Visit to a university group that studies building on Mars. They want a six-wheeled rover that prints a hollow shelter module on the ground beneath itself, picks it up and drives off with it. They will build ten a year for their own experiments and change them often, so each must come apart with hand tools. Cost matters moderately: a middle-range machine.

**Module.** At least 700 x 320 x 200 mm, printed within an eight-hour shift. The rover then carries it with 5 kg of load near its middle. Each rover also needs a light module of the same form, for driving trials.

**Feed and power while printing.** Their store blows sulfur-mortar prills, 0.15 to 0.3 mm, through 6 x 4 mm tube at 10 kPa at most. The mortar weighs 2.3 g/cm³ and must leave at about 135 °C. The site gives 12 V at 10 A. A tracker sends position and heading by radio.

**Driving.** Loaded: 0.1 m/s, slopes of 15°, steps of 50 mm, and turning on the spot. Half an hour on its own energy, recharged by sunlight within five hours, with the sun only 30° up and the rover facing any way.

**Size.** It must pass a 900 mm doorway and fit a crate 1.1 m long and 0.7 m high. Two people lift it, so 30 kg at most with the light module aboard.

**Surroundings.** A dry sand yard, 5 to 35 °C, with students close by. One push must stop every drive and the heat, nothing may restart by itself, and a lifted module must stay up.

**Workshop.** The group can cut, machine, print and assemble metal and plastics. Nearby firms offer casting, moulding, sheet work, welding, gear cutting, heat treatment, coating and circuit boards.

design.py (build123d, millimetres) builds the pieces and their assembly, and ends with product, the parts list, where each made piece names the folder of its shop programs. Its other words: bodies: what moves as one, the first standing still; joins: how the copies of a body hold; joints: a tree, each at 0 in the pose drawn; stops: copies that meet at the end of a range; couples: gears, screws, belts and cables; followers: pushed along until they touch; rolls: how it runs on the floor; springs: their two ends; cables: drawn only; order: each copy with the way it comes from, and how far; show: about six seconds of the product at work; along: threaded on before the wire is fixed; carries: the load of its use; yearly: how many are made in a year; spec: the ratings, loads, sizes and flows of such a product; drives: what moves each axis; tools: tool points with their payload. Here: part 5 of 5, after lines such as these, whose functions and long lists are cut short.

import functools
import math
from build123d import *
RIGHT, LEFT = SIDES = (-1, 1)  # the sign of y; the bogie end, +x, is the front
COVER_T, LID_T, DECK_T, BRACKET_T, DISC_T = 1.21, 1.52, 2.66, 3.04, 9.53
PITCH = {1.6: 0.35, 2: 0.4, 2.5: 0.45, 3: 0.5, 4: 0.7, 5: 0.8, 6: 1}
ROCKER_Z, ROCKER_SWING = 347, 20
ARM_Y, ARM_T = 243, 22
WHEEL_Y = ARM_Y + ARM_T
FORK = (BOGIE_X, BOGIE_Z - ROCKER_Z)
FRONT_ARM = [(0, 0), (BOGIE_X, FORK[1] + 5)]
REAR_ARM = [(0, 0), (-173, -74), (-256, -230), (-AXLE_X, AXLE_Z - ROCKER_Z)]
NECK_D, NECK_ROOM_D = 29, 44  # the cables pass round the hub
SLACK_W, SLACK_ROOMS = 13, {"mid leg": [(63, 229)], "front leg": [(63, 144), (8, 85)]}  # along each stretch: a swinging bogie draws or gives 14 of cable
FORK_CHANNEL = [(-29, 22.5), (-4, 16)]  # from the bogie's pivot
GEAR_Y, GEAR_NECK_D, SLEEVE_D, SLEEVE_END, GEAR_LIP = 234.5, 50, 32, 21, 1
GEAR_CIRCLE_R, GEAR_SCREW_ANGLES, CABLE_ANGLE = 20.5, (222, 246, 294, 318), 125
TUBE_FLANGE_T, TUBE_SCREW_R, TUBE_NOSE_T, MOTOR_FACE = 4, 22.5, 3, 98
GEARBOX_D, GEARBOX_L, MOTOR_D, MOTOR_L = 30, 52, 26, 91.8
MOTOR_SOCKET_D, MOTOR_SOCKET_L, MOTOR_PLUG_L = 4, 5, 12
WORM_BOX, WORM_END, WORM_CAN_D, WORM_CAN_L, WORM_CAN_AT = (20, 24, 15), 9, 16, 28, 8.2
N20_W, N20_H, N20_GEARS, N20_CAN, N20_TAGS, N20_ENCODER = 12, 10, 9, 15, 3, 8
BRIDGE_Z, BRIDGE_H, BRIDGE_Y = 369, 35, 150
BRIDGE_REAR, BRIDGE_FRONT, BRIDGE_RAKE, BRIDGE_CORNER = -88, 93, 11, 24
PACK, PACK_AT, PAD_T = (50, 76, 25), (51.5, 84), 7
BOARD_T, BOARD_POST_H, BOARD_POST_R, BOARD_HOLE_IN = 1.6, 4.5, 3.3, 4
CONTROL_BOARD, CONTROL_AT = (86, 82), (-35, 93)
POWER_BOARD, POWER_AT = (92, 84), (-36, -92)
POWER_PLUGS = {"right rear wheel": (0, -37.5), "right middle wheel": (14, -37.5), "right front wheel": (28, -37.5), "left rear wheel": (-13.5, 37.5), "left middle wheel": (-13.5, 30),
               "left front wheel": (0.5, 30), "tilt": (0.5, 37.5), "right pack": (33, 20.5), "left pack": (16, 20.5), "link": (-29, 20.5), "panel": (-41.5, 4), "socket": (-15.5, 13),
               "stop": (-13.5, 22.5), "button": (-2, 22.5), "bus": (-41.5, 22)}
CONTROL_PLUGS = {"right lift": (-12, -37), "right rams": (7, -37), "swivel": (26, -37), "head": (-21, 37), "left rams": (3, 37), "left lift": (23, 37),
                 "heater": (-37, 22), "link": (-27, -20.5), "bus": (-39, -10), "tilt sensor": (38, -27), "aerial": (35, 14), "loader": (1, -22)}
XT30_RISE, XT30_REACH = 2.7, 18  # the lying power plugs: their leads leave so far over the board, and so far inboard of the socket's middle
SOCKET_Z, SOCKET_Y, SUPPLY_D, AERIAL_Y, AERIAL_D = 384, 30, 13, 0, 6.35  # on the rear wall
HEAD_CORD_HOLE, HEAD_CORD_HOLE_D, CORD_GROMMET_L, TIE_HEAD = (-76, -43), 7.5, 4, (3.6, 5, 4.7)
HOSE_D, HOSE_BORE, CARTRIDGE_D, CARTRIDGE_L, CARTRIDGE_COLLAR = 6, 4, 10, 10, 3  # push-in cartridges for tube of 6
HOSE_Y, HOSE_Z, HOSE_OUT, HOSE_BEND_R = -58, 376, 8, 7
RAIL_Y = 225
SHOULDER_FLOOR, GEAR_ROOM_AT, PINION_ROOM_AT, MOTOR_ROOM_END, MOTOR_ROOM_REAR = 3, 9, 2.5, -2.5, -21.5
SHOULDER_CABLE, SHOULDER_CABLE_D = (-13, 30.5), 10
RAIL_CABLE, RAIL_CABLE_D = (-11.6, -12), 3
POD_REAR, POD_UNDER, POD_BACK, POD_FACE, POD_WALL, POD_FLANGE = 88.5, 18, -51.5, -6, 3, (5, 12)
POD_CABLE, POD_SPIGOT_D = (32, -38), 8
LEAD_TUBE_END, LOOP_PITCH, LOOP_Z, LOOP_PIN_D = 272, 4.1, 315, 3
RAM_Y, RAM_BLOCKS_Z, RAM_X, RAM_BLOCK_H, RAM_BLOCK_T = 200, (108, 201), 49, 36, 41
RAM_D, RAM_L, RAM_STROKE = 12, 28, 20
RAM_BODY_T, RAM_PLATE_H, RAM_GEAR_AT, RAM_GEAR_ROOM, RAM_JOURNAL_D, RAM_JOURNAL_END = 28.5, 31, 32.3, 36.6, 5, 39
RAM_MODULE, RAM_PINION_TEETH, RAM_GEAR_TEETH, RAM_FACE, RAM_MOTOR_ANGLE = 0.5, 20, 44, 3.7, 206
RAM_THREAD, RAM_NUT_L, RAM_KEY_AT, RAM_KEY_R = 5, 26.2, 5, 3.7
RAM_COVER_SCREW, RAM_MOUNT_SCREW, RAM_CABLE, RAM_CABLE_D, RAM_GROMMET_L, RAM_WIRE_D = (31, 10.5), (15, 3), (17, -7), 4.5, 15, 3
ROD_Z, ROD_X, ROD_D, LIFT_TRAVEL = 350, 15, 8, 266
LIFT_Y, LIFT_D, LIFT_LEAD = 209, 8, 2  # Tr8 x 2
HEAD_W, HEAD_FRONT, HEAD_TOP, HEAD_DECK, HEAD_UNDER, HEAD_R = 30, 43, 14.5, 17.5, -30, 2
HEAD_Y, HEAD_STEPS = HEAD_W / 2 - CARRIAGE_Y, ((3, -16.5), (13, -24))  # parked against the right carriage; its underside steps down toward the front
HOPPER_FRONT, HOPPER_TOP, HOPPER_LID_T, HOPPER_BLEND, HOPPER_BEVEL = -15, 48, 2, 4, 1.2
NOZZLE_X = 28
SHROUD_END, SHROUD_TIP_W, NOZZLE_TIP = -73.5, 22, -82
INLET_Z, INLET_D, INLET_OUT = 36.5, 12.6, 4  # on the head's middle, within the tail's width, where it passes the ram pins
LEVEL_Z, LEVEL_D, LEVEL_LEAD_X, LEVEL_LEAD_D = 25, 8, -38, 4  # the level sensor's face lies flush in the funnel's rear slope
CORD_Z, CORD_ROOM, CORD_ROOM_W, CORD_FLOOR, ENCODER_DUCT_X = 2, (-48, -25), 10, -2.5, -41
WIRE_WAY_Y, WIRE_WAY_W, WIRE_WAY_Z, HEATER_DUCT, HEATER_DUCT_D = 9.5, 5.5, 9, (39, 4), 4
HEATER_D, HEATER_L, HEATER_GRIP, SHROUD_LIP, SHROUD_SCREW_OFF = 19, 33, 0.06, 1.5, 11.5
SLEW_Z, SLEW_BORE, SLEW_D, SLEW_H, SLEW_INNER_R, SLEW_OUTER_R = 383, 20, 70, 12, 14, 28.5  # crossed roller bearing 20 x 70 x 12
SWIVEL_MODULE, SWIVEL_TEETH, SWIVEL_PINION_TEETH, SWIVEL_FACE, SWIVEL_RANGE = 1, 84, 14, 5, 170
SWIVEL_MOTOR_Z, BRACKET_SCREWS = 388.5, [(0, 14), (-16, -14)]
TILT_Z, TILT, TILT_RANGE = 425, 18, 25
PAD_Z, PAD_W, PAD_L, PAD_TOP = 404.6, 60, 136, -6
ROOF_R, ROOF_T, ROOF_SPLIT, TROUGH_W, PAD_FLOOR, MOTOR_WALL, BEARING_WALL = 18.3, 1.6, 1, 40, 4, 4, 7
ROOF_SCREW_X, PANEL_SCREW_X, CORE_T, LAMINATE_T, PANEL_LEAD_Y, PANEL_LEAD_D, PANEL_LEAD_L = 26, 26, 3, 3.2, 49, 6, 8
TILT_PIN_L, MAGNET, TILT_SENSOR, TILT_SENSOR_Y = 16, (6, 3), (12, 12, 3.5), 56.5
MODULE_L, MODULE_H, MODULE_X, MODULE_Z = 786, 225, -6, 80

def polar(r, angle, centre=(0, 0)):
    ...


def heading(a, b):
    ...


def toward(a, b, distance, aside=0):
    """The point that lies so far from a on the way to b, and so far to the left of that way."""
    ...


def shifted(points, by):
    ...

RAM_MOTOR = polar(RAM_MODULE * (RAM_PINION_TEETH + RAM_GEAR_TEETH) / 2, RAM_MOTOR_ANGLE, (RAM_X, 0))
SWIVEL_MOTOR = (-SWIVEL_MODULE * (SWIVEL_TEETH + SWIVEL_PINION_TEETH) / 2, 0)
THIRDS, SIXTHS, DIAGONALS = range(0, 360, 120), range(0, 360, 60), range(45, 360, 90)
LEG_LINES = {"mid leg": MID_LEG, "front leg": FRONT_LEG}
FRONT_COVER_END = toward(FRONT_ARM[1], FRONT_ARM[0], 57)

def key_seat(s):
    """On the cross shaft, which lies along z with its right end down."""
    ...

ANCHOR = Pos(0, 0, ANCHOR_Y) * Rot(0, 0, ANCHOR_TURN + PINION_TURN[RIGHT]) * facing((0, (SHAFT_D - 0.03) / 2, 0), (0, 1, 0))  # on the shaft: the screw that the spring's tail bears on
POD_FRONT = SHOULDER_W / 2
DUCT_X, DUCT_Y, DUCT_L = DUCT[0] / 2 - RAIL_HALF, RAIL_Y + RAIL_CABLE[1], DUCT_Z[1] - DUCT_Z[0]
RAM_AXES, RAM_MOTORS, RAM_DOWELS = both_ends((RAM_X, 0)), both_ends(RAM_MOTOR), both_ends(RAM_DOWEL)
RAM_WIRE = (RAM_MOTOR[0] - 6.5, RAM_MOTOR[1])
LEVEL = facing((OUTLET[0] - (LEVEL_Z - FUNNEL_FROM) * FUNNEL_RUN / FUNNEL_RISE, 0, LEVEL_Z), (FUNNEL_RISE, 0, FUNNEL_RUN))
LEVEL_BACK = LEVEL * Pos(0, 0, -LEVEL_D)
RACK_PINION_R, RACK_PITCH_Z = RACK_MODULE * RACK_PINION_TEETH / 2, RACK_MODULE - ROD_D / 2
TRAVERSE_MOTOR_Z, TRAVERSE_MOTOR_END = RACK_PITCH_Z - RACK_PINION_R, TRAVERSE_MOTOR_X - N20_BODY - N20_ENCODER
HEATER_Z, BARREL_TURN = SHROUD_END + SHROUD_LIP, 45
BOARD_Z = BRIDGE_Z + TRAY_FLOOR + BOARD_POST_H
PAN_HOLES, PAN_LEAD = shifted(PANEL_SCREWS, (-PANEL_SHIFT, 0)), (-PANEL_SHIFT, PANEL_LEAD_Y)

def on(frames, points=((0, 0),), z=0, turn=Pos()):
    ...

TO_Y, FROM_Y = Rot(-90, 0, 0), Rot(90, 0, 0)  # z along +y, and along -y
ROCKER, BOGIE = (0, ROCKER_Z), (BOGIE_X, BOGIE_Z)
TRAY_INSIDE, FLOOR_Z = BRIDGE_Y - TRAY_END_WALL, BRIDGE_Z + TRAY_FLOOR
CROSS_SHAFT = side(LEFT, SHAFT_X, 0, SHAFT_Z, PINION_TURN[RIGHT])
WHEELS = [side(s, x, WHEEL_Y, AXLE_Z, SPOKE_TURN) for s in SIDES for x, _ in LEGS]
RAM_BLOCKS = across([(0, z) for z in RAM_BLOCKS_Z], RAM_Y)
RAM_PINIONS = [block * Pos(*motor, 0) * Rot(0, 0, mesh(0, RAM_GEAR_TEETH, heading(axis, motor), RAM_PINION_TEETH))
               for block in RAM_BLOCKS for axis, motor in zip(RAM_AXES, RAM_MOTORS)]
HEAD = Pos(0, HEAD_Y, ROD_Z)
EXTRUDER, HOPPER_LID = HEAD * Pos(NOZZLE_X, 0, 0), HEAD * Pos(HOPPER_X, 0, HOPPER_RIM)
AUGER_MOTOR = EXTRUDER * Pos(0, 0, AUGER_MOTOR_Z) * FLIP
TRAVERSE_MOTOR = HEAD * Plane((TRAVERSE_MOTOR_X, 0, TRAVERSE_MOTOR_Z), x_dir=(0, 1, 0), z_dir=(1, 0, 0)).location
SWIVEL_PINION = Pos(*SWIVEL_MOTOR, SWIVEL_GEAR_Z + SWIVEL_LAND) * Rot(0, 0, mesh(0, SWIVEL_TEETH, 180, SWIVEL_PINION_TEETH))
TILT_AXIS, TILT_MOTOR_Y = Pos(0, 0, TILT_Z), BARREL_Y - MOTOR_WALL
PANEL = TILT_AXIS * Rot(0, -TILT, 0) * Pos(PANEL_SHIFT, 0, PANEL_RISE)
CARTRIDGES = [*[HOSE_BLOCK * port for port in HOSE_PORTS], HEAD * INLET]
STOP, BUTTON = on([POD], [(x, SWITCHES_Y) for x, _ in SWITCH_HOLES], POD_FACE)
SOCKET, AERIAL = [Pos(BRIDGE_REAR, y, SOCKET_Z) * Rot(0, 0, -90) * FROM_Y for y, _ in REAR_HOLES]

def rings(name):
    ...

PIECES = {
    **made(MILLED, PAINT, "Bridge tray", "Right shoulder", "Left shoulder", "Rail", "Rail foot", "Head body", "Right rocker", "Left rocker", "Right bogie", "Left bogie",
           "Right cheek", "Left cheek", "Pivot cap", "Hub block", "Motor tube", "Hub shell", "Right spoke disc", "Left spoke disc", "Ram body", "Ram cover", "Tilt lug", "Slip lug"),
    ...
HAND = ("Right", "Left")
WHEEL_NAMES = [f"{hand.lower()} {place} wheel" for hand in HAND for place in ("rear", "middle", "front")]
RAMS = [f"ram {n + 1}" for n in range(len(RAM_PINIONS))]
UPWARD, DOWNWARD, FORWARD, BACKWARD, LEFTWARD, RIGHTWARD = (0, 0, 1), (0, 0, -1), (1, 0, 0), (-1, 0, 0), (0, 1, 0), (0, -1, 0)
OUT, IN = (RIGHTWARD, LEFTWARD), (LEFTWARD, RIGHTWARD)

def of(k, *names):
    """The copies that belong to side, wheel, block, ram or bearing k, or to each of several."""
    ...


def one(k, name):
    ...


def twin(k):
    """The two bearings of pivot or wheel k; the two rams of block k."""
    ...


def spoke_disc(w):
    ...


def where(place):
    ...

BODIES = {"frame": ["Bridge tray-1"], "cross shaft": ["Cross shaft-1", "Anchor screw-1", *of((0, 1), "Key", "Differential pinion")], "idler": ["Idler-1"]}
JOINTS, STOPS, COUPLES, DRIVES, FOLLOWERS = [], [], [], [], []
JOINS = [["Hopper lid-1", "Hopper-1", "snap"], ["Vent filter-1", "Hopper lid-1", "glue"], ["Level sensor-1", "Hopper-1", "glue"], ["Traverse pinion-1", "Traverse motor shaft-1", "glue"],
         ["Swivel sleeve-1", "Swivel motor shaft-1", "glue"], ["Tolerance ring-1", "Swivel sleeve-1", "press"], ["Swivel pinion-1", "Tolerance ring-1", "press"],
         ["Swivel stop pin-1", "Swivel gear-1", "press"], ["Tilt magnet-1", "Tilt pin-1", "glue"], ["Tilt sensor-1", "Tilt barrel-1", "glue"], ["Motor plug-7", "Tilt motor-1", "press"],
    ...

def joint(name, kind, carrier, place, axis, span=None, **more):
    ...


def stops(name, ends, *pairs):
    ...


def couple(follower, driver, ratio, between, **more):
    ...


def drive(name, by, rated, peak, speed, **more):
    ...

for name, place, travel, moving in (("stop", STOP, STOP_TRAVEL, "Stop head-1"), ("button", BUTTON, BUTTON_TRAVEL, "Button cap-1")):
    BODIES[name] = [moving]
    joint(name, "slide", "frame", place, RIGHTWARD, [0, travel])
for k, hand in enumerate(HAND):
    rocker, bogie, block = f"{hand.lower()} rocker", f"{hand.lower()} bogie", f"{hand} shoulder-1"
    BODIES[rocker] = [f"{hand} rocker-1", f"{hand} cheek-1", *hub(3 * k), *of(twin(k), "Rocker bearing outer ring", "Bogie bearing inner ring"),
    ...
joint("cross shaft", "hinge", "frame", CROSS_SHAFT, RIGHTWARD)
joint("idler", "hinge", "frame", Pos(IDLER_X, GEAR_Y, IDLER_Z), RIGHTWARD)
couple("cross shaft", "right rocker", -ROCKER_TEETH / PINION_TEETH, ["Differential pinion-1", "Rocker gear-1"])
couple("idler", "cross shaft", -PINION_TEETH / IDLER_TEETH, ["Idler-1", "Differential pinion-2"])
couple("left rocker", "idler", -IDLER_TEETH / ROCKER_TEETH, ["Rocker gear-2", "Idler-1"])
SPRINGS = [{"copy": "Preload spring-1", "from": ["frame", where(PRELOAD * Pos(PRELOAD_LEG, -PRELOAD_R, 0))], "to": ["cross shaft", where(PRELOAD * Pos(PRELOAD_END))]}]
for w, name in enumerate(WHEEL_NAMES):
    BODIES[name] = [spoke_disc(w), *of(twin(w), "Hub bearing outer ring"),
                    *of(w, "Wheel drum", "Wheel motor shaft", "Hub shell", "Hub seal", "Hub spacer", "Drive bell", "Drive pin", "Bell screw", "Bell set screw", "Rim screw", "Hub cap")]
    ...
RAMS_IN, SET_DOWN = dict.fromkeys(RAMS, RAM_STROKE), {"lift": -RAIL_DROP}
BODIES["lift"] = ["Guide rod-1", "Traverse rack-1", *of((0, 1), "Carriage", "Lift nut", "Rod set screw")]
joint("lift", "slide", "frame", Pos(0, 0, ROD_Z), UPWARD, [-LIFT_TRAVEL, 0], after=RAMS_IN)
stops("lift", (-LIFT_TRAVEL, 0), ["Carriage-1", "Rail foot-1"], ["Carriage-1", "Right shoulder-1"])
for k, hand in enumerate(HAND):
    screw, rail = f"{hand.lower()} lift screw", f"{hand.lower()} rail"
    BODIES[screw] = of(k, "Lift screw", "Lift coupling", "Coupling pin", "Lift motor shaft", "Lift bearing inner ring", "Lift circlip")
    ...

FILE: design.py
# Rams: 0 is out, in the module
for n, name in enumerate(RAMS):
    way, place, rail = OUT[n // 4], on(RAM_BLOCKS, RAM_AXES)[n], f"{HAND[n // 4].lower()} rail"
    BODIES.update({name: of(n, "Ram pin"), f"{name} screw": of(n, "Ram screw"), f"{name} pinion": of(n, "Ram pinion", "Ram motor shaft")})
    joint(name, "slide", rail, place, way, [0, RAM_STROKE])
    joint(f"{name} screw", "hinge", rail, place, way)
    joint(f"{name} pinion", "hinge", rail, RAM_PINIONS[n], way)
    stops(name, (0, RAM_STROKE), of(n, "Ram pin", "Ram key screw"))
    couple(f"{name} screw", name, -360 / PITCH[RAM_THREAD], of(n, "Ram screw", "Ram pin"))
    couple(f"{name} pinion", f"{name} screw", -RAM_GEAR_TEETH / RAM_PINION_TEETH, of(n, "Ram pinion", "Ram screw"))
    drive(name, of(n, "Ram motor", "Ram motor shaft"), 70, 80, 2)  # the driver's limit
    JOINS += [[*of(n, "Ram pinion", "Ram motor shaft"), "glue"], [f"Plate grommet-{n + 1}", one(n // 2, "Ram plate"), "glue"], [f"Ram dowel-{n + 1}", one(n // 2, "Ram cover"), "press"]]

# The module rides on the rams. Once it stands on the ground and they are drawn in, the machine backs away from it.
CLEAR_OF = MODULE_L + 120
BODIES["module"] = ["Module-1"]
joint("module", "slide", "right rail", Pos(MODULE_X, 0, MODULE_Z), FORWARD, [0, CLEAR_OF], loose=True, after={**SET_DOWN, **RAMS_IN})

# Head. The nozzle reaches from 2 above the ground to 234, which is 9 over the module's roof, and 184 to each side, which is 4.25 past the middle of its walls.
# The wheels steer along the line that the tracker gives, and the traverse takes up what is left: 0.15 degrees of heading in a pass and 0.5 of roll make 3.8.
# Where the walls lean in by 45 degrees, the crew lays an air former of 0.3 kg between them, and the roof is printed on that. It is let down and drawn out by the port,
# so the module is lifted empty: 10 kg of wall, 5 of load and 3.6 of rails and gantry are 183 N, against 240. The feedstock comes by hose from a store outside the machine
TRAVERSE, UNDER_BRIDGE = [0, -2 * HEAD_Y], ROCKER_Z + POD_UNDER - 1 - ROD_Z - HOPPER_TOP
BODIES["traverse"] = [*of((0, 1), "Head bush"), "Cord grommet-2", "Cord tie-2", "Hose cartridge-3",
                      *of(0, "Head body", "Traverse motor", "Motor cover", "Motor cover screw", "Hopper", "Deck screw", "Level sensor", "Hopper lid", "Vent filter", "Auger motor",
                          "Auger bearing outer ring", "Auger seal", "Heat break", "Extruder barrel", "Flange screw", "Heater", "Head shroud", "Shroud screw", "Nozzle")]
BODIES["traverse pinion"] = of(0, "Traverse pinion", "Traverse motor shaft")
BODIES["auger"] = of(0, "Auger", "Auger plug", "Auger bearing inner ring", "Auger motor shaft")
joint("traverse", "slide", "lift", HEAD, LEFTWARD, TRAVERSE, after={"lift": UNDER_BRIDGE, **RAMS_IN})
joint("traverse pinion", "hinge", "traverse", TRAVERSE_MOTOR, FORWARD)
joint("auger", "hinge", "traverse", AUGER_MOTOR, UPWARD)
stops("traverse", TRAVERSE, ["Head body-1", "Carriage-1"], ["Head body-1", "Carriage-2"])
couple("traverse pinion", "traverse", math.degrees(1 / RACK_PINION_R), ["Traverse pinion-1", "Traverse rack-1"], unit=True)
drive("traverse", ["Traverse motor-1", "Traverse motor shaft-1"], 12, 25, 50)  # the bushes and the bead take 3 N, the coil of hose and cords 5
drive("auger", ["Auger motor-1", "Auger motor shaft-1"], 0.05, 0.12, 960)

# Panel. By the tilt's own sensor the controller keeps it within 23 degrees while a module is aboard, and within 11 while the panel is swivelled across the bridge.
BODIES["swivel"] = of(0, "Swivel bearing inner ring", "Swivel gear", "Swivel stop pin", "Tilt barrel", "Barrel screw", "Barrel roof", "Roof insert", "Roof screw", "Tilt motor", "Tilt motor screw",
                      "Tilt bearing outer ring", "Tilt sensor") + ["Motor plug-7"]
BODIES["swivel pinion"] = of(0, "Swivel pinion", "Tolerance ring", "Swivel sleeve", "Swivel motor shaft")
BODIES["tilt"] = of(0, "Panel pan", "Panel screw", "Panel plug", "Panel grommet", "Panel lead plug", "Panel core", "Solar laminate", "Tilt motor shaft", "Tilt pin", "Tilt magnet",
                    "Tilt bearing inner ring", "Tilt lug", "Lug set screw", "Slip lug", "Tilt tolerance ring", "Tilt sleeve")
joint("swivel", "hinge", "frame", Pos(0, 0, SLEW_Z), UPWARD, [-SWIVEL_RANGE, SWIVEL_RANGE], after={"tilt": -TILT})
joint("swivel pinion", "hinge", "frame", SWIVEL_PINION, UPWARD)
joint("tilt", "hinge", "swivel", TILT_AXIS, RIGHTWARD, [-TILT_RANGE - TILT, TILT_RANGE - TILT])
stops("swivel", (-SWIVEL_RANGE, SWIVEL_RANGE), ["Swivel stop pin-1", "Swivel bracket-1"])
couple("swivel pinion", "swivel", -SWIVEL_TEETH / SWIVEL_PINION_TEETH, ["Swivel pinion-1", "Swivel gear-1"])
drive("swivel", ["Swivel motor-1", "Swivel motor shaft-1"], 1.7, 2.7, 20)  # each tolerance ring slips at its drive's peak
drive("tilt", ["Tilt motor-1", "Tilt motor shaft-1"], 2.2, 5, 160, brake=True)


# Order of assembly


def put(what, way=None, travel=40, **more):
    return {"put": what, **({"from": list(way), "travel": travel} if way else {}), **more}


def built(name, steps, way, travel, **more):
    """What is built aside, and then goes in as one."""
    return [{"group": name, "steps": steps}, put([f"@{name}"], way, travel, **more)]


def shoulder_steps(k):
    hand, idler = HAND[k], [put(["Idler stub-1"], OUT[k], 20), put(["Idler screw-1"], IN[k], 80)] * (SIDES[k] == LEFT)
    return [put(of(k, "Tray grommet"), OUT[k], 15), *built(f"{hand.lower()} shoulder", [
        put([f"{hand} shoulder-1"]), put(of(k, "Rocker stub"), IN[k], 90), put(of(k, "Shoulder dowel"), IN[k]),
        put(of(k, "Shaft bush", "Shoulder grommet"), OUT[k], 50), put(of(k, *rings("Lift")), UPWARD, 30), *idler,
        put(of(k, "Rail post"), IN[k], 80), put(of(k, "Rail screw"), IN[k], 80), put(of(k, "Lead tube"), DOWNWARD, 30)], OUT[k], 20),
        put(of(k, "Shoulder screw"), IN[k], 22)]


def ram_steps(b):
    k, rams = b // 2, twin(b)
    plate = [put(of(b, "Ram plate")), put(of(b, "Plate grommet"), OUT[k], 5), put(of(rams, "Ram motor", "Ram motor shaft"), IN[k], 15), put(of(rams, "Ram motor screw"), OUT[k], 15), put(of(rams, "Ram pinion"), OUT[k], 15)]
    cover = [put(of(b, "Ram cover")), put(of(b, "Ram dowel"), IN[k], 15)]
    return [*built(f"ram block {b + 1}", [
        put(of(b, "Ram body")), *built(f"ram motors {b + 1}", plate, OUT[k], 30), put(of(rams, "Ram screw"), OUT[k]), *built(f"ram cover {b + 1}", cover, OUT[k], 15),
        put(of(b, "Ram cover screw"), IN[k]), put(of(rams, "Ram pin"), IN[k], 15), put(of(rams, "Ram key screw"), DOWNWARD, 15)], OUT[k], 60),
        put(of(b, "Ram mount screw"), IN[k])]


def suspension_steps(k):
    hand, (inner, outer) = HAND[k], twin(k)
    gear = [put(of(k, "Rocker gear")), put(of(k, "Stop pin", "Gear grommet"), IN[k], 10), put(of(inner, *rings("Rocker")), OUT[k]), put(of(k, "Rocker spacer", "Stub spacer"), OUT[k]),
            put(of(outer, *rings("Rocker")), OUT[k])]
    bogie = [put([f"{hand} bogie-1"]), put(of(inner, *rings("Bogie")), IN[k], 10), put(of(k, "Bogie spacer"), OUT[k]), put(of(outer, *rings("Bogie")), OUT[k], 10),
             put(of(k, "Mid leg cover", "Front leg cover"), IN[k], 10), put(of(k, "Leg cover screw"), IN[k], 10)]
    return [*built(f"{hand.lower()} suspension", [
        put([f"{hand} rocker-1"]), put(of(k, "Rear arm cover", "Front arm cover"), IN[k], 10), put(of(k, "Arm cover screw"), IN[k], 10),
        *built(f"{hand.lower()} bogie", bogie, IN[k], 30), put([f"{hand} cheek-1"], IN[k], 10), put(of(k, "Cheek screw"), IN[k], 15),
        put(of(k, "Bogie pin"), OUT[k]), put(of(k, "Bogie pin screw"), IN[k], 15),
        *built(f"{hand.lower()} cartridge", [*gear, put(of(k, "Gear cover"), OUT[k])], IN[k], 30), put(of(k, "Rocker gear screw"), IN[k], 15)], OUT[k], 50),
        put(of(k, "Gear cover screw"), OUT[k]), put(of(k, "Pivot cap"), OUT[k], 10), put(of(k, "Pivot cap screw"), OUT[k], 20)]


def wheel_steps(w):
    out, inward, (inner, outer) = OUT[w // 3], IN[w // 3], twin(w)
    tube = [put(of(w, "Motor tube")), put(of(w, "Wheel motor", "Wheel motor shaft"), inward, 100), put(of(w, "Wheel motor screw"), out, 15)]
    shell = [put(of(w, "Hub shell")), put(of(w, "Hub seal"), inward, 10), put(of(inner, *rings("Hub")), out), put(of(w, "Hub spacer"), out), put(of(outer, *rings("Hub")), out)]
    wheel = [put(of(w, "Wheel drum")), put([spoke_disc(w)], out, 15), put(of(w, "Rim screw"), inward, 25)]
    return [put(of(w, "Leg grommet"), out, 20), put(of(w, "Motor plug"), out, 20), put(of(w, "Hub block"), out, 20), put(of(w, "Hub block screw"), out), *built(f"motor tube {w + 1}", tube, out, 20), put(of(w, "Tube screw"), out, 100),
            *built(f"hub shell {w + 1}", shell, out, 90), put(of(w, "Circlip"), out), *built(f"bell {w + 1}", [put(of(w, "Drive bell")), put(of(w, "Drive pin"), out, 15)], out, 40), put(of(w, "Bell screw"), out, 60),
            put(of(w, "Bell set screw"), way_of(WHEELS[w] * TO_Y), 15), *built(f"wheel {w + 1}", wheel, out, 110), put(of(w, "Hub cap"), out, 10)]


def way_of(place):
    return list(Plane(place).z_dir)


GANTRY_STEPS = [
    put(["Head body-1"]), put(of(0, "Head bush"), RIGHTWARD, 15), put(of(1, "Head bush"), LEFTWARD, 15), put(of(0, *rings("Auger")), DOWNWARD, 25), put(["Auger seal-1"], DOWNWARD, 25),
    put(["Cord grommet-2"], BACKWARD, 10), put(["Cord tie-2"], in_place="tied"),
    put(["Auger motor-1", "Auger motor shaft-1"], UPWARD), *built("auger", [put(["Auger-1"]), put(["Auger plug-1"], DOWNWARD, 10)], DOWNWARD, 25),
    put(["Heat break-1"], DOWNWARD, 50), put(["Extruder barrel-1"], DOWNWARD), put(of(0, "Flange screw"), DOWNWARD, 60), put(["Heater-1"], DOWNWARD),
    put(["Head shroud-1"], DOWNWARD, 50), put(of(0, "Shroud screw"), DOWNWARD), put(["Nozzle-1"], DOWNWARD, 10),
    *built("hopper", [put(["Hopper-1"]), put(["Level sensor-1"], way_of(LEVEL), 10)], UPWARD, 15), put(of(0, "Deck screw"), UPWARD), put(["Hose cartridge-3"], BACKWARD, 15),
    *built("hopper lid", [put(["Hopper lid-1"]), put(["Vent filter-1"], UPWARD, 10)], UPWARD, 15),
    put(["Guide rod-1", "Traverse rack-1"], LEFTWARD, 420),
    *built("traverse motor", [put(["Traverse motor-1", "Traverse motor shaft-1"]), put(["Traverse pinion-1"], FORWARD, 15)], DOWNWARD, 70),
    put(["Motor cover-1"], DOWNWARD, 60), put(of(0, "Motor cover screw"), DOWNWARD),
    *[step for k in (0, 1) for step in (
        put(of(k, "Carriage"), OUT[k], 15), put(of(k, "Rod set screw"), UPWARD, 20),
        *built(f"{HAND[k].lower()} lift screw", [put(of(k, "Lift screw", "Lift nut")), put(of(k, "Lift coupling"), UPWARD, 10), put(of(k, "Coupling pin"), FORWARD, 15)], OUT[k], 20),
        put(of(k, "Rail"), UPWARD, 320), put(of(k, "Rail grommet"), OUT[k], 15))],
    *[step for b in range(len(RAM_BLOCKS)) for step in ram_steps(b)],
    *[step for k in (0, 1) for step in (
        *built(f"{HAND[k].lower()} lead duct", [put(of(k, "Lead duct")), put(of(k, "Loop pin"), OUT[k], 10)], DOWNWARD, 280), put(of(k, "Rail foot"), DOWNWARD), put(of(k, "Foot screw"), IN[k], 25))],
]
PANEL_UP = way_of(PANEL)
ORDER = [  # each cable is threaded from its far end before the cover over it goes on; its crimped contacts are then latched into their housing at the board
    put(["Bridge tray-1"]), put(["Cord grommet-1"], UPWARD), *shoulder_steps(0), *shoulder_steps(1),
    put(["Preload spring-1"], UPWARD), put(["Cross shaft-1"], RIGHTWARD, 490), put(["Anchor screw-1"], way_of(CROSS_SHAFT * ANCHOR)),
    *[put(of(k, "Key"), None, path=[list(Vector(way_of(CROSS_SHAFT * key_seat(s))) * 2.5), list(Vector(OUT[k]) * 30)]) for k, s in enumerate(SIDES)],
    put(["Differential pinion-1"], RIGHTWARD, 20), put(["Differential pinion-2"], LEFTWARD, 20), put(["Idler-1"], LEFTWARD, 20),
    *built("gantry", GANTRY_STEPS, DOWNWARD, 220), put(of((0, 1), "Lift circlip"), UPWARD),
    *[step for k in (0, 1) for step in (put(of(k, "Rail stop screw"), None, path=[list(Vector(IN[k]) * 15), [0, 0, -40], list(Vector(IN[k]) * 60)]), put(of(k, "Lift motor", "Lift motor shaft"), UPWARD))],
    put(of((0, 1), "Lift motor screw"), UPWARD),
    put(["Switch pod-1"], BACKWARD, 15), put(of(0, "Pod screw"), BACKWARD, 60), put(of(0, "Pod insert"), UPWARD),
    put(of(0, "Emergency stop", "Stop head", "Power button", "Button cap"), LEFTWARD), put(["Panel nut-1"], None, path=[[0, -21, 0], [0, 0, 30]]),
    put(["Stop nut-1"], None, path=[[0, -8, 0], [0, 0, 30]]), put(["Stop contacts-1"], None, path=[[0, -1, 0], [0, 0, 30]]), put(["Pod lid-1"], UPWARD), put(of(0, "Pod lid screw"), UPWARD),
    *suspension_steps(0), *suspension_steps(1), *[step for w in range(len(WHEELS)) for step in wheel_steps(w)],
    put(["Right shoulder lid-1", "Left shoulder lid-1"], UPWARD), put(of((0, 1), "Shoulder lid screw"), UPWARD),
    put(of(0, "Supply socket", "Aerial"), BACKWARD), put(of(0, "Socket nut", "Aerial nut"), None, path=[[13, 0, 0], [0, 0, 40]]), put(["Cord tie-1"], in_place="tied"),
    *built("hose block", [put(["Hose block-1"]), put(["Hose cartridge-1"], BACKWARD, 15), put(["Hose cartridge-2"], DOWNWARD, 15)], BACKWARD, 10), put(of(0, "Hose block screw"), BACKWARD),
    put(of(0, "Control board", "Power board", "Battery pack"), UPWARD), put(of(0, "Board screw", "Pack pad"), UPWARD),
    put(of(0, *rings("Swivel")), UPWARD), put(of(0, "Swivel bearing screw"), UPWARD),
    *built("swivel drive", [put(["Swivel bracket-1"]), put(["Swivel motor-1", "Swivel motor shaft-1"], DOWNWARD, 15), put(of(0, "Swivel motor screw"), DOWNWARD, 15),
                            *built("swivel pinion", [put(["Swivel sleeve-1"]), put(["Tolerance ring-1"], UPWARD, 15), put(["Swivel pinion-1"], UPWARD, 15)], UPWARD, 15)], UPWARD, 40),
    put(of(0, "Bracket screw"), UPWARD), *built("swivel gear", [put(["Swivel gear-1"]), put(["Swivel stop pin-1"], UPWARD, 15)], UPWARD, 40),
    *built("barrel", [put(["Tilt barrel-1"]), put(of(0, "Roof insert"), UPWARD)], UPWARD, 10),
    put(of(0, "Barrel screw"), UPWARD, 60), put(["Tilt motor-1", "Tilt motor shaft-1"], None, path=[[0, 16, 0], [0, 0, 50]]), put(of(0, "Tilt motor screw"), RIGHTWARD),
    put(["Motor plug-7"], None, path=[[0, 6, 0], [0, 0, 40]]),
    *built("tilt pin", [put(of(0, *rings("Tilt"))), put(["Tilt pin-1"], LEFTWARD, 15), put(["Tilt magnet-1"], RIGHTWARD, 10)], LEFTWARD, 20), put(["Tilt sensor-1"], UPWARD),
    put(["Barrel roof-1"], UPWARD), put(of(0, "Roof screw"), UPWARD),
    put(["Front bridge lid-1"], FORWARD, 100), put(["Rear bridge lid-1"], BACKWARD, 100), put(of(0, "Bridge lid screw"), UPWARD),
    *built("slip lug", [put(["Slip lug-1"]), put(["Tilt tolerance ring-1"], LEFTWARD, 15), put(["Tilt sleeve-1"], LEFTWARD, 15)], RIGHTWARD, 15),
    put(["Tilt lug-1"], LEFTWARD, 15), put(["Lug set screw-1"], PANEL_UP),
    *built("panel", [put(["Panel pan-1"]), *[put(of(0, name), PANEL_UP) for name in ("Panel grommet", "Panel core", "Solar laminate")],
                     put(["Panel lead plug-1"], -Vector(PANEL_UP), 15)], PANEL_UP, 40),
    put(of(0, "Panel screw"), PANEL_UP), put(of(0, "Panel plug"), PANEL_UP),
    put(["Module-1"], FORWARD, CLEAR_OF),  # with the rams drawn in
]


# Cables
# Supply rails:
#   charge   solar laminate (18 V, 2.8 A) into a 2 A charger on the power board. A print takes 90 W for six hours, from a 12 V 10 A supply at the rear socket (12 A fuse, ideal diode)
#   battery  two 11.1 V packs of 2.5 Ah side by side, 20 A each, each behind its own 20 A blade fuse. All loads together: 16 A rated, 30 A at their peaks
#   +12 V    behind two 30 A relays in series. Their coils hang on this rail itself, between the emergency stop's two contacts: the stop cuts every drive and the heater,
#            and nothing starts again until the controller, on a new start signal, precharges the rail through 4.7 ohm. It reads the link between the relays, to find a welded contact
#   +5 V     1 A converter on the control board, fed ahead of the relays through a 1 A fuse and the power button: controller, RS-485, encoders, sensors. The counts outlast a stop
#   +3.3 V   radio module, which takes drive orders and print jobs by the aerial, and the inclinometer. A tracker outside sends it the machine's place along and across the print, and its heading
# Motors and sensors:
#   six wheels, tilt   own driver, Hall encoder and power-off brake; 1 A rated, 2.7 A peak; +12 V through a 4 A fuse each, and RS-485; four laced PTFE cores of 0.25 mm2, and a plug at the motor
#   two lifts, swivel  a DRV8231A each, limited to 0.32 A and 0.47 A; encoder to the controller; 6 x 0.14 mm2. Every DRV8231A reports its current to an analogue input
#   eight rams         a DRV8231A each, limited to 0.24 A: a pin that stalls before its 10 s are up has missed its window; a twisted pair of 0.02 mm2 to each, in the rail's duct
#   traverse, auger    a DRV8231A each, limited to 0.47 A; 10 x 0.14 mm2 in the retractile head cord, with the traverse's encoder, the thermistor and the hopper's level sensor
#   tilt angle         absolute sensor, to an analogue input; 3 x 0.14 mm2
#   heater             8.3 A through a 10 A fuse, a MOSFET and its own thermal fuse; 2 x 0.5 mm2 in PTFE, coiled with the head cord
#   link and bus       12 A from board to board on 2 x 1 mm2, behind a 15 A fuse; RS-485, logic supply and relay control on 7 x 0.14 mm2
#   loader             an open drain calls the store's loader, by the supply socket's signal poles; 2 x 0.14 mm2
# The head's two cords are laced to its hose, and heat-set with it as one retractile coil behind the bridge: 530 of hose, for a way of about 350 at the most
WHEEL_CABLE, ENCODER_CABLE, RAM_LEAD, POWER_CABLE, HEAD_CORD, HEATER_CABLE, CORE, SWITCH_CABLE, HEATER_CORE, THIN = 2.5, 2.4, 0.7, 3.4, 4, 2.4, 1.7, 1.6, 1.3, 1
PIN_PITCH = 2.5  # JST XH
WAVE_STEP, WAVE_H = 20, 5
PLUG_Z, LANE_Z, LANE_X, LANE_PITCH = BOARD_Z + BOARD_T + 2, 396.5, -60.5, 3.4  # cables cross the bridge side by side, behind the swivel
OVER_RELAYS, OVER_MOTOR = 399.6, 388.8
BESIDE_MOTOR = [(3.4, 389), (6, 388), (8.4, 386.4)]  # where the wheels' cables pass the lift motor's can
COIL_X, COIL_Z, COIL_R, COIL_PITCH, COIL_TURNS = BRIDGE_REAR - HOSE_OUT, 335, 21, 13, 3  # its front, its axis, and the middle line of its turns


def cable(d, *stretches, finish="light grey rubber"):
    """From the corners of its way, each stretch on its body; the corners are rounded to three diameters, or to the radius that a stretch names."""
    bodies, points, radii = zip(*[(body, Vector(point), max([3.1 * d, *radius])) for body, way, *radius in stretches for point in way])
    ways = [(b - a).normalized() for a, b in zip(points, points[1:])]
    reach = [0, *[r * math.tan(math.radians(a.get_angle(b)) / 2) for a, b, r in zip(ways, ways[1:], radii[1:])], 0]
    room = [(b - a).length / max(r0 + r1, 1e-6) for a, b, r0, r1 in zip(points, points[1:], reach, reach[1:])]
    reach = [r * min(1, *room[max(k - 1, 0): k + 1]) for k, r in enumerate(reach)]
    through = []
    for k, way in enumerate(ways):
        for n, point in ((k, points[k] + way * reach[k]), (k + 1, points[k + 1] - way * reach[k + 1])):
            if not through or (point - Vector(through[-1][1])).length > 0.5:
                through.append([bodies[n], list(point), list(way)])
    return {"d": d, "finish": finish, "through": through}


def plug(name, plugs=POWER_PLUGS, board=POWER_AT, top=LANE_Z, pin=(0, 0)):
    """Up out of a socket, or out of one pin of it."""
    return [(*shifted(shifted([plugs[name]], board), pin)[0], z) for z in (PLUG_Z, top)]


def control_plug(name, top=LANE_Z):
    return plug(name, CONTROL_PLUGS, CONTROL_AT, top)


def crossing(s, lane):
    """Across the bridge toward side s."""
    return [(LANE_X - lane * LANE_PITCH, way * s * 40, LANE_Z) for way in SIDES]


def lying_plug(name, plugs=POWER_PLUGS, board=POWER_AT, run=11):
    """Inboard out of a power plug."""
    x, y = shifted([plugs[name]], board)[0]
    return [(x, y - math.copysign(reach, y), BOARD_Z + BOARD_T + XT30_RISE) for reach in (XT30_REACH, XT30_REACH + run)]


def window(s, x, z):
    """From over the board through the tray's end wall."""
    over = [(LANE_X, s * 70, OVER_RELAYS), (x, s * 100, OVER_RELAYS), (x, s * 126, OVER_RELAYS)] if s == RIGHT else [(x, s * 108, LANE_Z)]
    return [*over, (x, s * 133, z), (x, s * (BRIDGE_Y + 1), z)]


def in_arm(s, centre, points, y):
    return [(x, s * y, z) for x, z in shifted(points, centre)]


def round_about(radius, start, end):
    steps = math.ceil(abs(end - start) / 30)
    return [polar(radius, start + (end - start) * k / steps) for k in range(steps + 1)]


def along_leg(name):
    """In waves through each slack room."""
    line, points = LEG_LINES[name], []
    for a, b, (start, end) in zip(line, line[1:], SLACK_ROOMS[name]):
        count = round((end - start) / WAVE_STEP)
        crests = [toward(a, b, start + (end - start) * (k + 0.5) / count, WAVE_H * (-1) ** k) for k in range(count)]
        points += [toward(a, b, start), *crests, toward(a, b, end), b]
    return points[:-1]


def into_hub(s, centre, line):
    """A little past the axle, so that the bend clears the leg's grommet, and on to the motor's plug."""
    return [in_arm(s, centre, [toward(line[-1], line[-2], -1.5)], y)[0] for y in (ARM_Y + 4.6, WHEEL_Y + MOTOR_FACE - MOTOR_L - MOTOR_PLUG_L)]


def wheel_cable(w):
    s, hand, n = SIDES[w // 3], HAND[w // 3].lower(), w % 3
    dx, dz = polar(1.5, 210 + 120 * n)  # the three lie in a triangle
    depth = ARM_Y + 4.25 + (0, 1.3, -1.3)[n]
    (hole_x, hole_z), (gear_x, gear_z) = shifted([SHOULDER_CABLE, polar(GEAR_CIRCLE_R, CABLE_ANGLE)], (dx, ROCKER_Z + dz))
    start = plug(WHEEL_NAMES[w]) + crossing(s, n) * (s == LEFT) + window(s, n * 2.6 - 0.6, 385.3)[-3:]
    can_x, can_z = BESIDE_MOTOR[n]
    frame = [*start, (can_x, s * 164, can_z), (can_x, s * 180, can_z), (can_x - 2, s * 190, OVER_MOTOR), (hole_x - 1.5, s * 210, OVER_MOTOR),
             (hole_x - 0.5, s * 219, hole_z + 2), (hole_x, s * (RAIL_Y + 2), hole_z + 1)]
    gear = [(gear_x, s * (GEAR_Y - 2.5), gear_z), (gear_x, s * depth, gear_z)]
    ring, neck = GEAR_CIRCLE_R + 0.8, (NECK_D + NECK_ROOM_D) / 4
    if n == 0:
        arm = [*round_about(ring, CABLE_ANGLE + 27, heading(*REAR_ARM[:2]) % 360), *REAR_ARM[1:-1]]
        return cable(WHEEL_CABLE, ("frame", frame), (f"{hand} rocker", gear + in_arm(s, ROCKER, arm, depth) + into_hub(s, ROCKER, REAR_ARM)))
    leg = ("mid leg", "front leg")[n - 1]
    arm = [*round_about(ring, CABLE_ANGLE - 27, heading(*FRONT_ARM)), FRONT_COVER_END, *shifted(FORK_CHANNEL[:1], FORK)]
    return cable(WHEEL_CABLE, ("frame", frame), (f"{hand} rocker", gear + in_arm(s, ROCKER, arm, depth)),
                 (f"{hand} bogie", in_arm(s, BOGIE, [*round_about(neck, 75, heading(*LEG_LINES[leg][:2])), *along_leg(leg)], depth) + into_hub(s, BOGIE, LEG_LINES[leg])))


def lift_cable(k):
    s, z = SIDES[k], BRIDGE_Z + SHOULDER_FLOOR + WORM_CAN_AT
    end = (0, s * (LIFT_Y + WORM_END - WORM_BOX[1] - WORM_CAN_L), z)
    start = control_plug(f"{HAND[k].lower()} lift") + (crossing(s, 3) + window(s, 0, z + 2) if s == RIGHT else [(0, s * 139, z + 2), (0, s * (BRIDGE_Y + 1), z + 1)])
    return cable(ENCODER_CABLE, ("frame", [*start, end]))


def ram_cable(n):
    s, hand, z, way, k = SIDES[n // 4], HAND[n // 4].lower(), RAM_BLOCKS_Z[n // 2 % 2] + RAM_CABLE[1], SIDES[n % 2], n % 4
    x, y, lead_z, channel = -RAM_CABLE[0] + way * 0.5, DUCT_Y + (k - 1.5) * 0.75, BRIDGE_Z + SHOULDER_FLOOR + 2.3 + 0.75 * k, RAM_Y + RAM_GEAR_ROOM - 1.5
    start = control_plug(f"{hand} rams") + (crossing(s, 4) + window(s, -2.6, lead_z + 3.5) if s == RIGHT else [(-2.6, s * at_y, lead_z + 3.5) for at_y in (135, BRIDGE_Y + 1)])
    tube_x, tube_y = polar(0.55, DIAGONALS[k], (RAIL_CABLE[0], DUCT_Y))
    floor = [(at_x, s * at_y, lead_z) for at_x, at_y in ((-8, 159), (-8, 169), (-10.8, 176), (-10.8, 204), (tube_x, 207), (tube_x, tube_y))] + [(tube_x, s * tube_y, LEAD_TUBE_END)]
    strands = [RAIL_CABLE[0] - turn * LOOP_PITCH for turn in range(3)]
    loop = [(at_x, s * y, at_z) for at_z, pair in ((LEAD_TUBE_END - 8, strands[:2]), (LOOP_Z + LOOP_PITCH / 2, strands[1:])) for at_x in pair]
    wire_x, wire_z = way * RAM_WIRE[0], z - RAM_CABLE[1] + RAM_WIRE[1]
    block = [(strands[2], s * y, z + 18), (x, s * y, z + 8), (x, s * y, z), (x, s * channel, z), (wire_x, s * channel, wire_z), (wire_x, s * (RAM_Y + 3), wire_z),
             (way * (RAM_MOTOR[0] - 0.9), s * (RAM_Y + 3), wire_z + 4)]
    return cable(RAM_LEAD, ("frame", start + floor), (f"{hand} rail", loop + block))

def switch_cable(k, name, pin, *inside):
    """The k-th of four, from the power board across the bridge, through the left shoulder and into the pod."""
    aside, rise = polar(1.2, DIAGONALS[k])
    hole_y, hole_z, z = RAIL_Y + POD_CABLE[1] + aside, ROCKER_Z + POD_CABLE[0] + rise, 382.6
    across_bridge = [(x, y, OVER_RELAYS) for x, y, _ in crossing(LEFT, 2.5 + k / 2)]
    return cable(SWITCH_CABLE, ("frame", [*plug(name, top=OVER_RELAYS, pin=(pin * PIN_PITCH, 0)), *across_bridge, *window(LEFT, 1.7 * k - 2.9, z), (-6 + aside / 2, 162, 387.7 + rise), (-6.5 + aside / 2, 168, 387.7 + rise),
                                          (-13 + aside, 176, hole_z + 3), (-13 + aside, hole_y, hole_z), (-POD_FRONT - POD_WALL - 4, hole_y, hole_z), *inside]))


def in_head(points):
    return [(x, y + HEAD_Y, z + ROD_Z) for x, y, z in points]


def through_swivel(x):
    """Under the swivel's bearing, up its bore, and along under the tilt motor."""
    return ([(x - 8, -42, FLOOR_Z + 5), (x, -20, FLOOR_Z + 3), (x, 0, FLOOR_Z + 3), (x, 0, SLEW_Z + 2)], [(x, 0, UNDER_MOTOR), (1.5 * x, 20, UNDER_MOTOR)])


def tilt_cable(x, pin):
    """Plus, minus, or the pair of the bus."""
    below, above = through_swivel(x)
    return cable(CORE, ("frame", plug("tilt", pin=(pin * PIN_PITCH, 0)) + below),
                 ("swivel", [*above, (2 * x, TILT_PLUG_END + 5.5, UNDER_MOTOR), (pin * 1.2, TILT_PLUG_END + 5.5, TILT_Z), (pin * 1.2, TILT_PLUG_END, TILT_Z)]))


def panel_lead(x, pole):
    below, above = through_swivel(x)
    return cable(CORE, ("frame", plug("panel", pin=(0, pole * PIN_PITCH / 2)) + [(x - 4, -50, LANE_Z)] + below), ("swivel", [*above, (1.5 * x, PANEL_LEAD_Y + 1.2 * pole, UNDER_MOTOR), (0, PANEL_LEAD_Y + 1.2 * pole, TILT_Z)]),
                 ("tilt", [where(PANEL * Pos(PAN_LEAD[0], PAN_LEAD[1] + 1.2 * pole, COVER_T + CORE_T - PANEL_LEAD_L))]))


def sensor_lead(x):
    below, above = through_swivel(x)
    end_y = TILT_SENSOR_Y + TILT_SENSOR[2] / 2
    return cable(CORE, ("frame", [*control_plug("tilt sensor"), *[(at_x + 8, -y, z) for at_x, y, z in below[:1]], *[(at_x, -y, z) for at_x, y, z in below[1:]]]),
                 ("swivel", [*above, (13, end_y - 8, UNDER_MOTOR), (13, end_y, TILT_Z - 9), (13, end_y, TILT_Z), (TILT_SENSOR[0] / 2, end_y, TILT_Z)]))


def coil(aside=0):
    """The stretch that is wound about y, so far beside the hose: down at the front, and at last over the top and toward the head."""
    square = [polar(math.sqrt(2) * COIL_R, -a, (COIL_X - COIL_R, COIL_Z)) for a in DIAGONALS] * COIL_TURNS
    *turns, (x, y, z) = [(x, HOSE_Y + aside - k * COIL_PITCH / 4, z) for k, (x, z) in enumerate(square)]
    return "frame", [*turns, (x + aside, y, z)], COIL_R


def to_head(d, name, lane, y, aside):
    """From the control board through the tray's floor, along the hose, and into the back of the head."""
    hole, start = (HEAD_CORD_HOLE[0], HEAD_CORD_HOLE[1] + y), crossing(RIGHT, lane)[0]
    return cable(d, ("frame", [*control_plug(name), start, (start[0], hole[1] / 2, LANE_Z), (*hole, LANE_Z), (*hole, COIL_Z + COIL_R)]), coil(aside),
                 ("traverse", in_head([(COIL_X + aside, y, CORD_Z), (CORD_END_X, y, CORD_Z)])))


def feed_hose():
    """From under its block to the hopper."""
    start, end = [where(cartridge * Pos(0, 0, CARTRIDGE_COLLAR)) for cartridge in CARTRIDGES[1:]]
    return cable(HOSE_D, ("frame", [start]), coil(), ("traverse", [*in_head([(COIL_X, 0, INLET_Z)]), end]), finish="white plastic")


def head_lead(d, y, *way):
    return cable(d, ("traverse", in_head([(CORD_END_X, y, CORD_Z), *way])), finish="white PTFE")


def wire_way(off, z):
    return [(CORD_ROOM[1] - 13, off, CORD_Z), (CORD_ROOM[1] - 8, off, z), (CORD_ROOM[1], WIRE_WAY_Y + off, z), (NOZZLE_X - 6, WIRE_WAY_Y + off, z)]


def heater_lead(d, off, z):
    duct = polar(off, 135, HEATER_DUCT)
    return head_lead(d, CORD_Y[1], *wire_way(off, z), (NOZZLE_X + 4, WIRE_WAY_Y + off, z), (*duct, z), (*duct, HEAD_UNDER - 2), (*polar(HEATER_D / 2, heading((NOZZLE_X, 0), HEATER_DUCT) + 7 * off, (NOZZLE_X, 0)), HEATER_Z + HEATER_L))


UNDER_MOTOR, TILT_PLUG_END = PAD_Z + PAD_FLOOR + 1.2, MOTOR_L + MOTOR_PLUG_L - TILT_MOTOR_Y
SWIVEL_MOTOR_END = (SWIVEL_MOTOR[0], WORM_END - WORM_BOX[1] - WORM_CAN_L, SWIVEL_MOTOR_Z - WORM_CAN_AT)
CORD_END_X, CORD_Y, PACK_LEAD_Z = -43, (-1.2, 2), 391
CABLES = [
    *map(wheel_cable, range(len(WHEELS))), *map(lift_cable, (0, 1)), *map(ram_cable, range(len(RAMS))),
    cable(ENCODER_CABLE, ("frame", [*control_plug("swivel"), *crossing(RIGHT, 1), (LANE_X - 2, -58, 393), (SWIVEL_MOTOR[0] - 4, -60, 383), SWIVEL_MOTOR_END])),
    tilt_cable(-5.5, -1.5), tilt_cable(-3.3, -0.5), tilt_cable(-1.1, 1), panel_lead(1.1, -1), panel_lead(3.3, 1), sensor_lead(5.5),
    to_head(HEAD_CORD, "head", 3.7, CORD_Y[0], (HOSE_D + HEAD_CORD) / 2), to_head(HEATER_CABLE, "heater", 2.9, CORD_Y[1], HEAD_CORD + (HOSE_D + HEATER_CABLE) / 2), feed_hose(),
    heater_lead(HEATER_CORE, -1.2, 13.3), heater_lead(HEATER_CORE, 1.2, 13.3), heater_lead(THIN, 0, 12.5),  # the third is the thermistor's pair
    head_lead(THIN, CORD_Y[0], (ENCODER_DUCT_X + 1.2, CORD_Y[0], CORD_Z), (ENCODER_DUCT_X + 1.2, 0, TRAVERSE_MOTOR_Z + N20_W / 2)),  # traverse motor and encoder
    head_lead(THIN, CORD_Y[0], (LEVEL_LEAD_X, CORD_Y[0], CORD_Z), where(LEVEL_BACK * Pos(0, 0, -1.5)), where(LEVEL_BACK)),  # level sensor
    head_lead(THIN, CORD_Y[0], *wire_way(-1, 11), (NOZZLE_X, WIRE_WAY_Y - 1, 13.8), (NOZZLE_X, 4.2, 14.8)),  # auger motor
    cable(POWER_CABLE, ("frame", [*lying_plug("link"), *[(LANE_X - 2 * LANE_PITCH, s * 33, LANE_Z) for s in SIDES], *lying_plug("link", CONTROL_PLUGS, CONTROL_AT)[::-1]])),
    cable(ENCODER_CABLE, ("frame", [*plug("bus"), *crossing(LEFT, 0), *control_plug("bus")[::-1]])),
    cable(POWER_CABLE, ("frame", [*lying_plug("right pack"), (12, -46, PACK_LEAD_Z - 3), (PACK_AT[0] - PACK[0] / 2, -52, PACK_LEAD_Z)])),
    cable(POWER_CABLE, ("frame", [*lying_plug("left pack"), (4, -43, PACK_LEAD_Z - 6), (26, -38, PACK_LEAD_Z), (PACK_AT[0], -20, PACK_LEAD_Z), (PACK_AT[0], PACK_AT[1] - PACK[1] / 2, PACK_LEAD_Z)])),
    *[switch_cable(k, "stop", way, (-52, 183, 378), where(STOP * Pos(way * 4.4, 0, -35)), where(STOP * Pos(way * 4.4, 6.4, -34))) for k, way in enumerate(SIDES)],  # a pair to each contact
    *[switch_cable(k, "button", way / 2, where(BUTTON * Pos(way * 2.5, 0, POD_CABLE[1] - POD_FACE)), where(BUTTON * Pos(way * 2.5, 0, -23))) for k, way in enumerate(SIDES, 2)],
    cable(POWER_CABLE, ("frame", [*plug("socket"), (LANE_X, -40, LANE_Z), (LANE_X, 10, LANE_Z), (LANE_X - 2, SOCKET_Y, SOCKET_Z), where(SOCKET * Pos(0, 0, -14))])),
    cable(SWITCH_CABLE, ("frame", [*control_plug("loader"), (LANE_X, 50, LANE_Z), (LANE_X - 4, SOCKET_Y + 3, SOCKET_Z), where(SOCKET * Pos(-3, 0, -14))])),
    cable(HEATER_CORE, ("frame", [*control_plug("aerial"), (-66, 45, LANE_Z), (-73, 18, LANE_Z - 4), (-73, AERIAL_Y, SOCKET_Z), where(AERIAL * Pos(0, 0, -9))])),
]

product = {
    "name": "Six-wheeled Mars printer rover",
    "yearly": 10,
    "pieces": PIECES,
    "bodies": BODIES,
    "joins": JOINS,
    "joints": JOINTS,
    "stops": STOPS,
    "couples": COUPLES,
    "followers": FOLLOWERS,
    "springs": SPRINGS,
    "drives": DRIVES,
    "rolls": {"along": FORWARD, "wheels": [[name, one(w, "Wheel drum")] for w, name in enumerate(WHEEL_NAMES)]},
    "tools": [{"on": "Nozzle-1", "at": where(EXTRUDER * Pos(0, 0, NOZZLE_TIP)), "payload_kg": 0.05}],  # the feedstock in the head
    "carries": [{"on": ["Module-1"], "newtons": 110}],  # a load of 5 kg on the module, and the 6 kg that its wall weighs more in mortar
    "cables": CABLES,
    "order": ORDER,
    "show": [
        {"move": {"roll": 300, "tilt": -TILT}, "seconds": 1},
        {"move": {**SET_DOWN, "swivel": 60}, "seconds": 1},
        {"move": RAMS_IN, "seconds": 0.5},
        {"move": {"roll": 300 - CLEAR_OF, "module": CLEAR_OF, "swivel": 0}, "seconds": 1.5},
        {"move": {"lift": -LIFT_TRAVEL, "tilt": 0}, "seconds": 1},
        {"move": {"traverse": TRAVERSE[1], "auger": 720}, "seconds": 1},
        {"move": {"roll": 150 - CLEAR_OF, "auger": 1080}, "seconds": 0.6},
        {"move": {"traverse": 0, "auger": 1800}, "seconds": 1},
    ],
    "spec": {"grams": 24000, "volts": 12, "hot": {"Heater-1": 150},
             "flows": [{"of": "air", "bar": 0.1, "in": where(CARTRIDGES[0]), "out": where(CARTRIDGES[1]), "bore": HOSE_BORE}]},
}
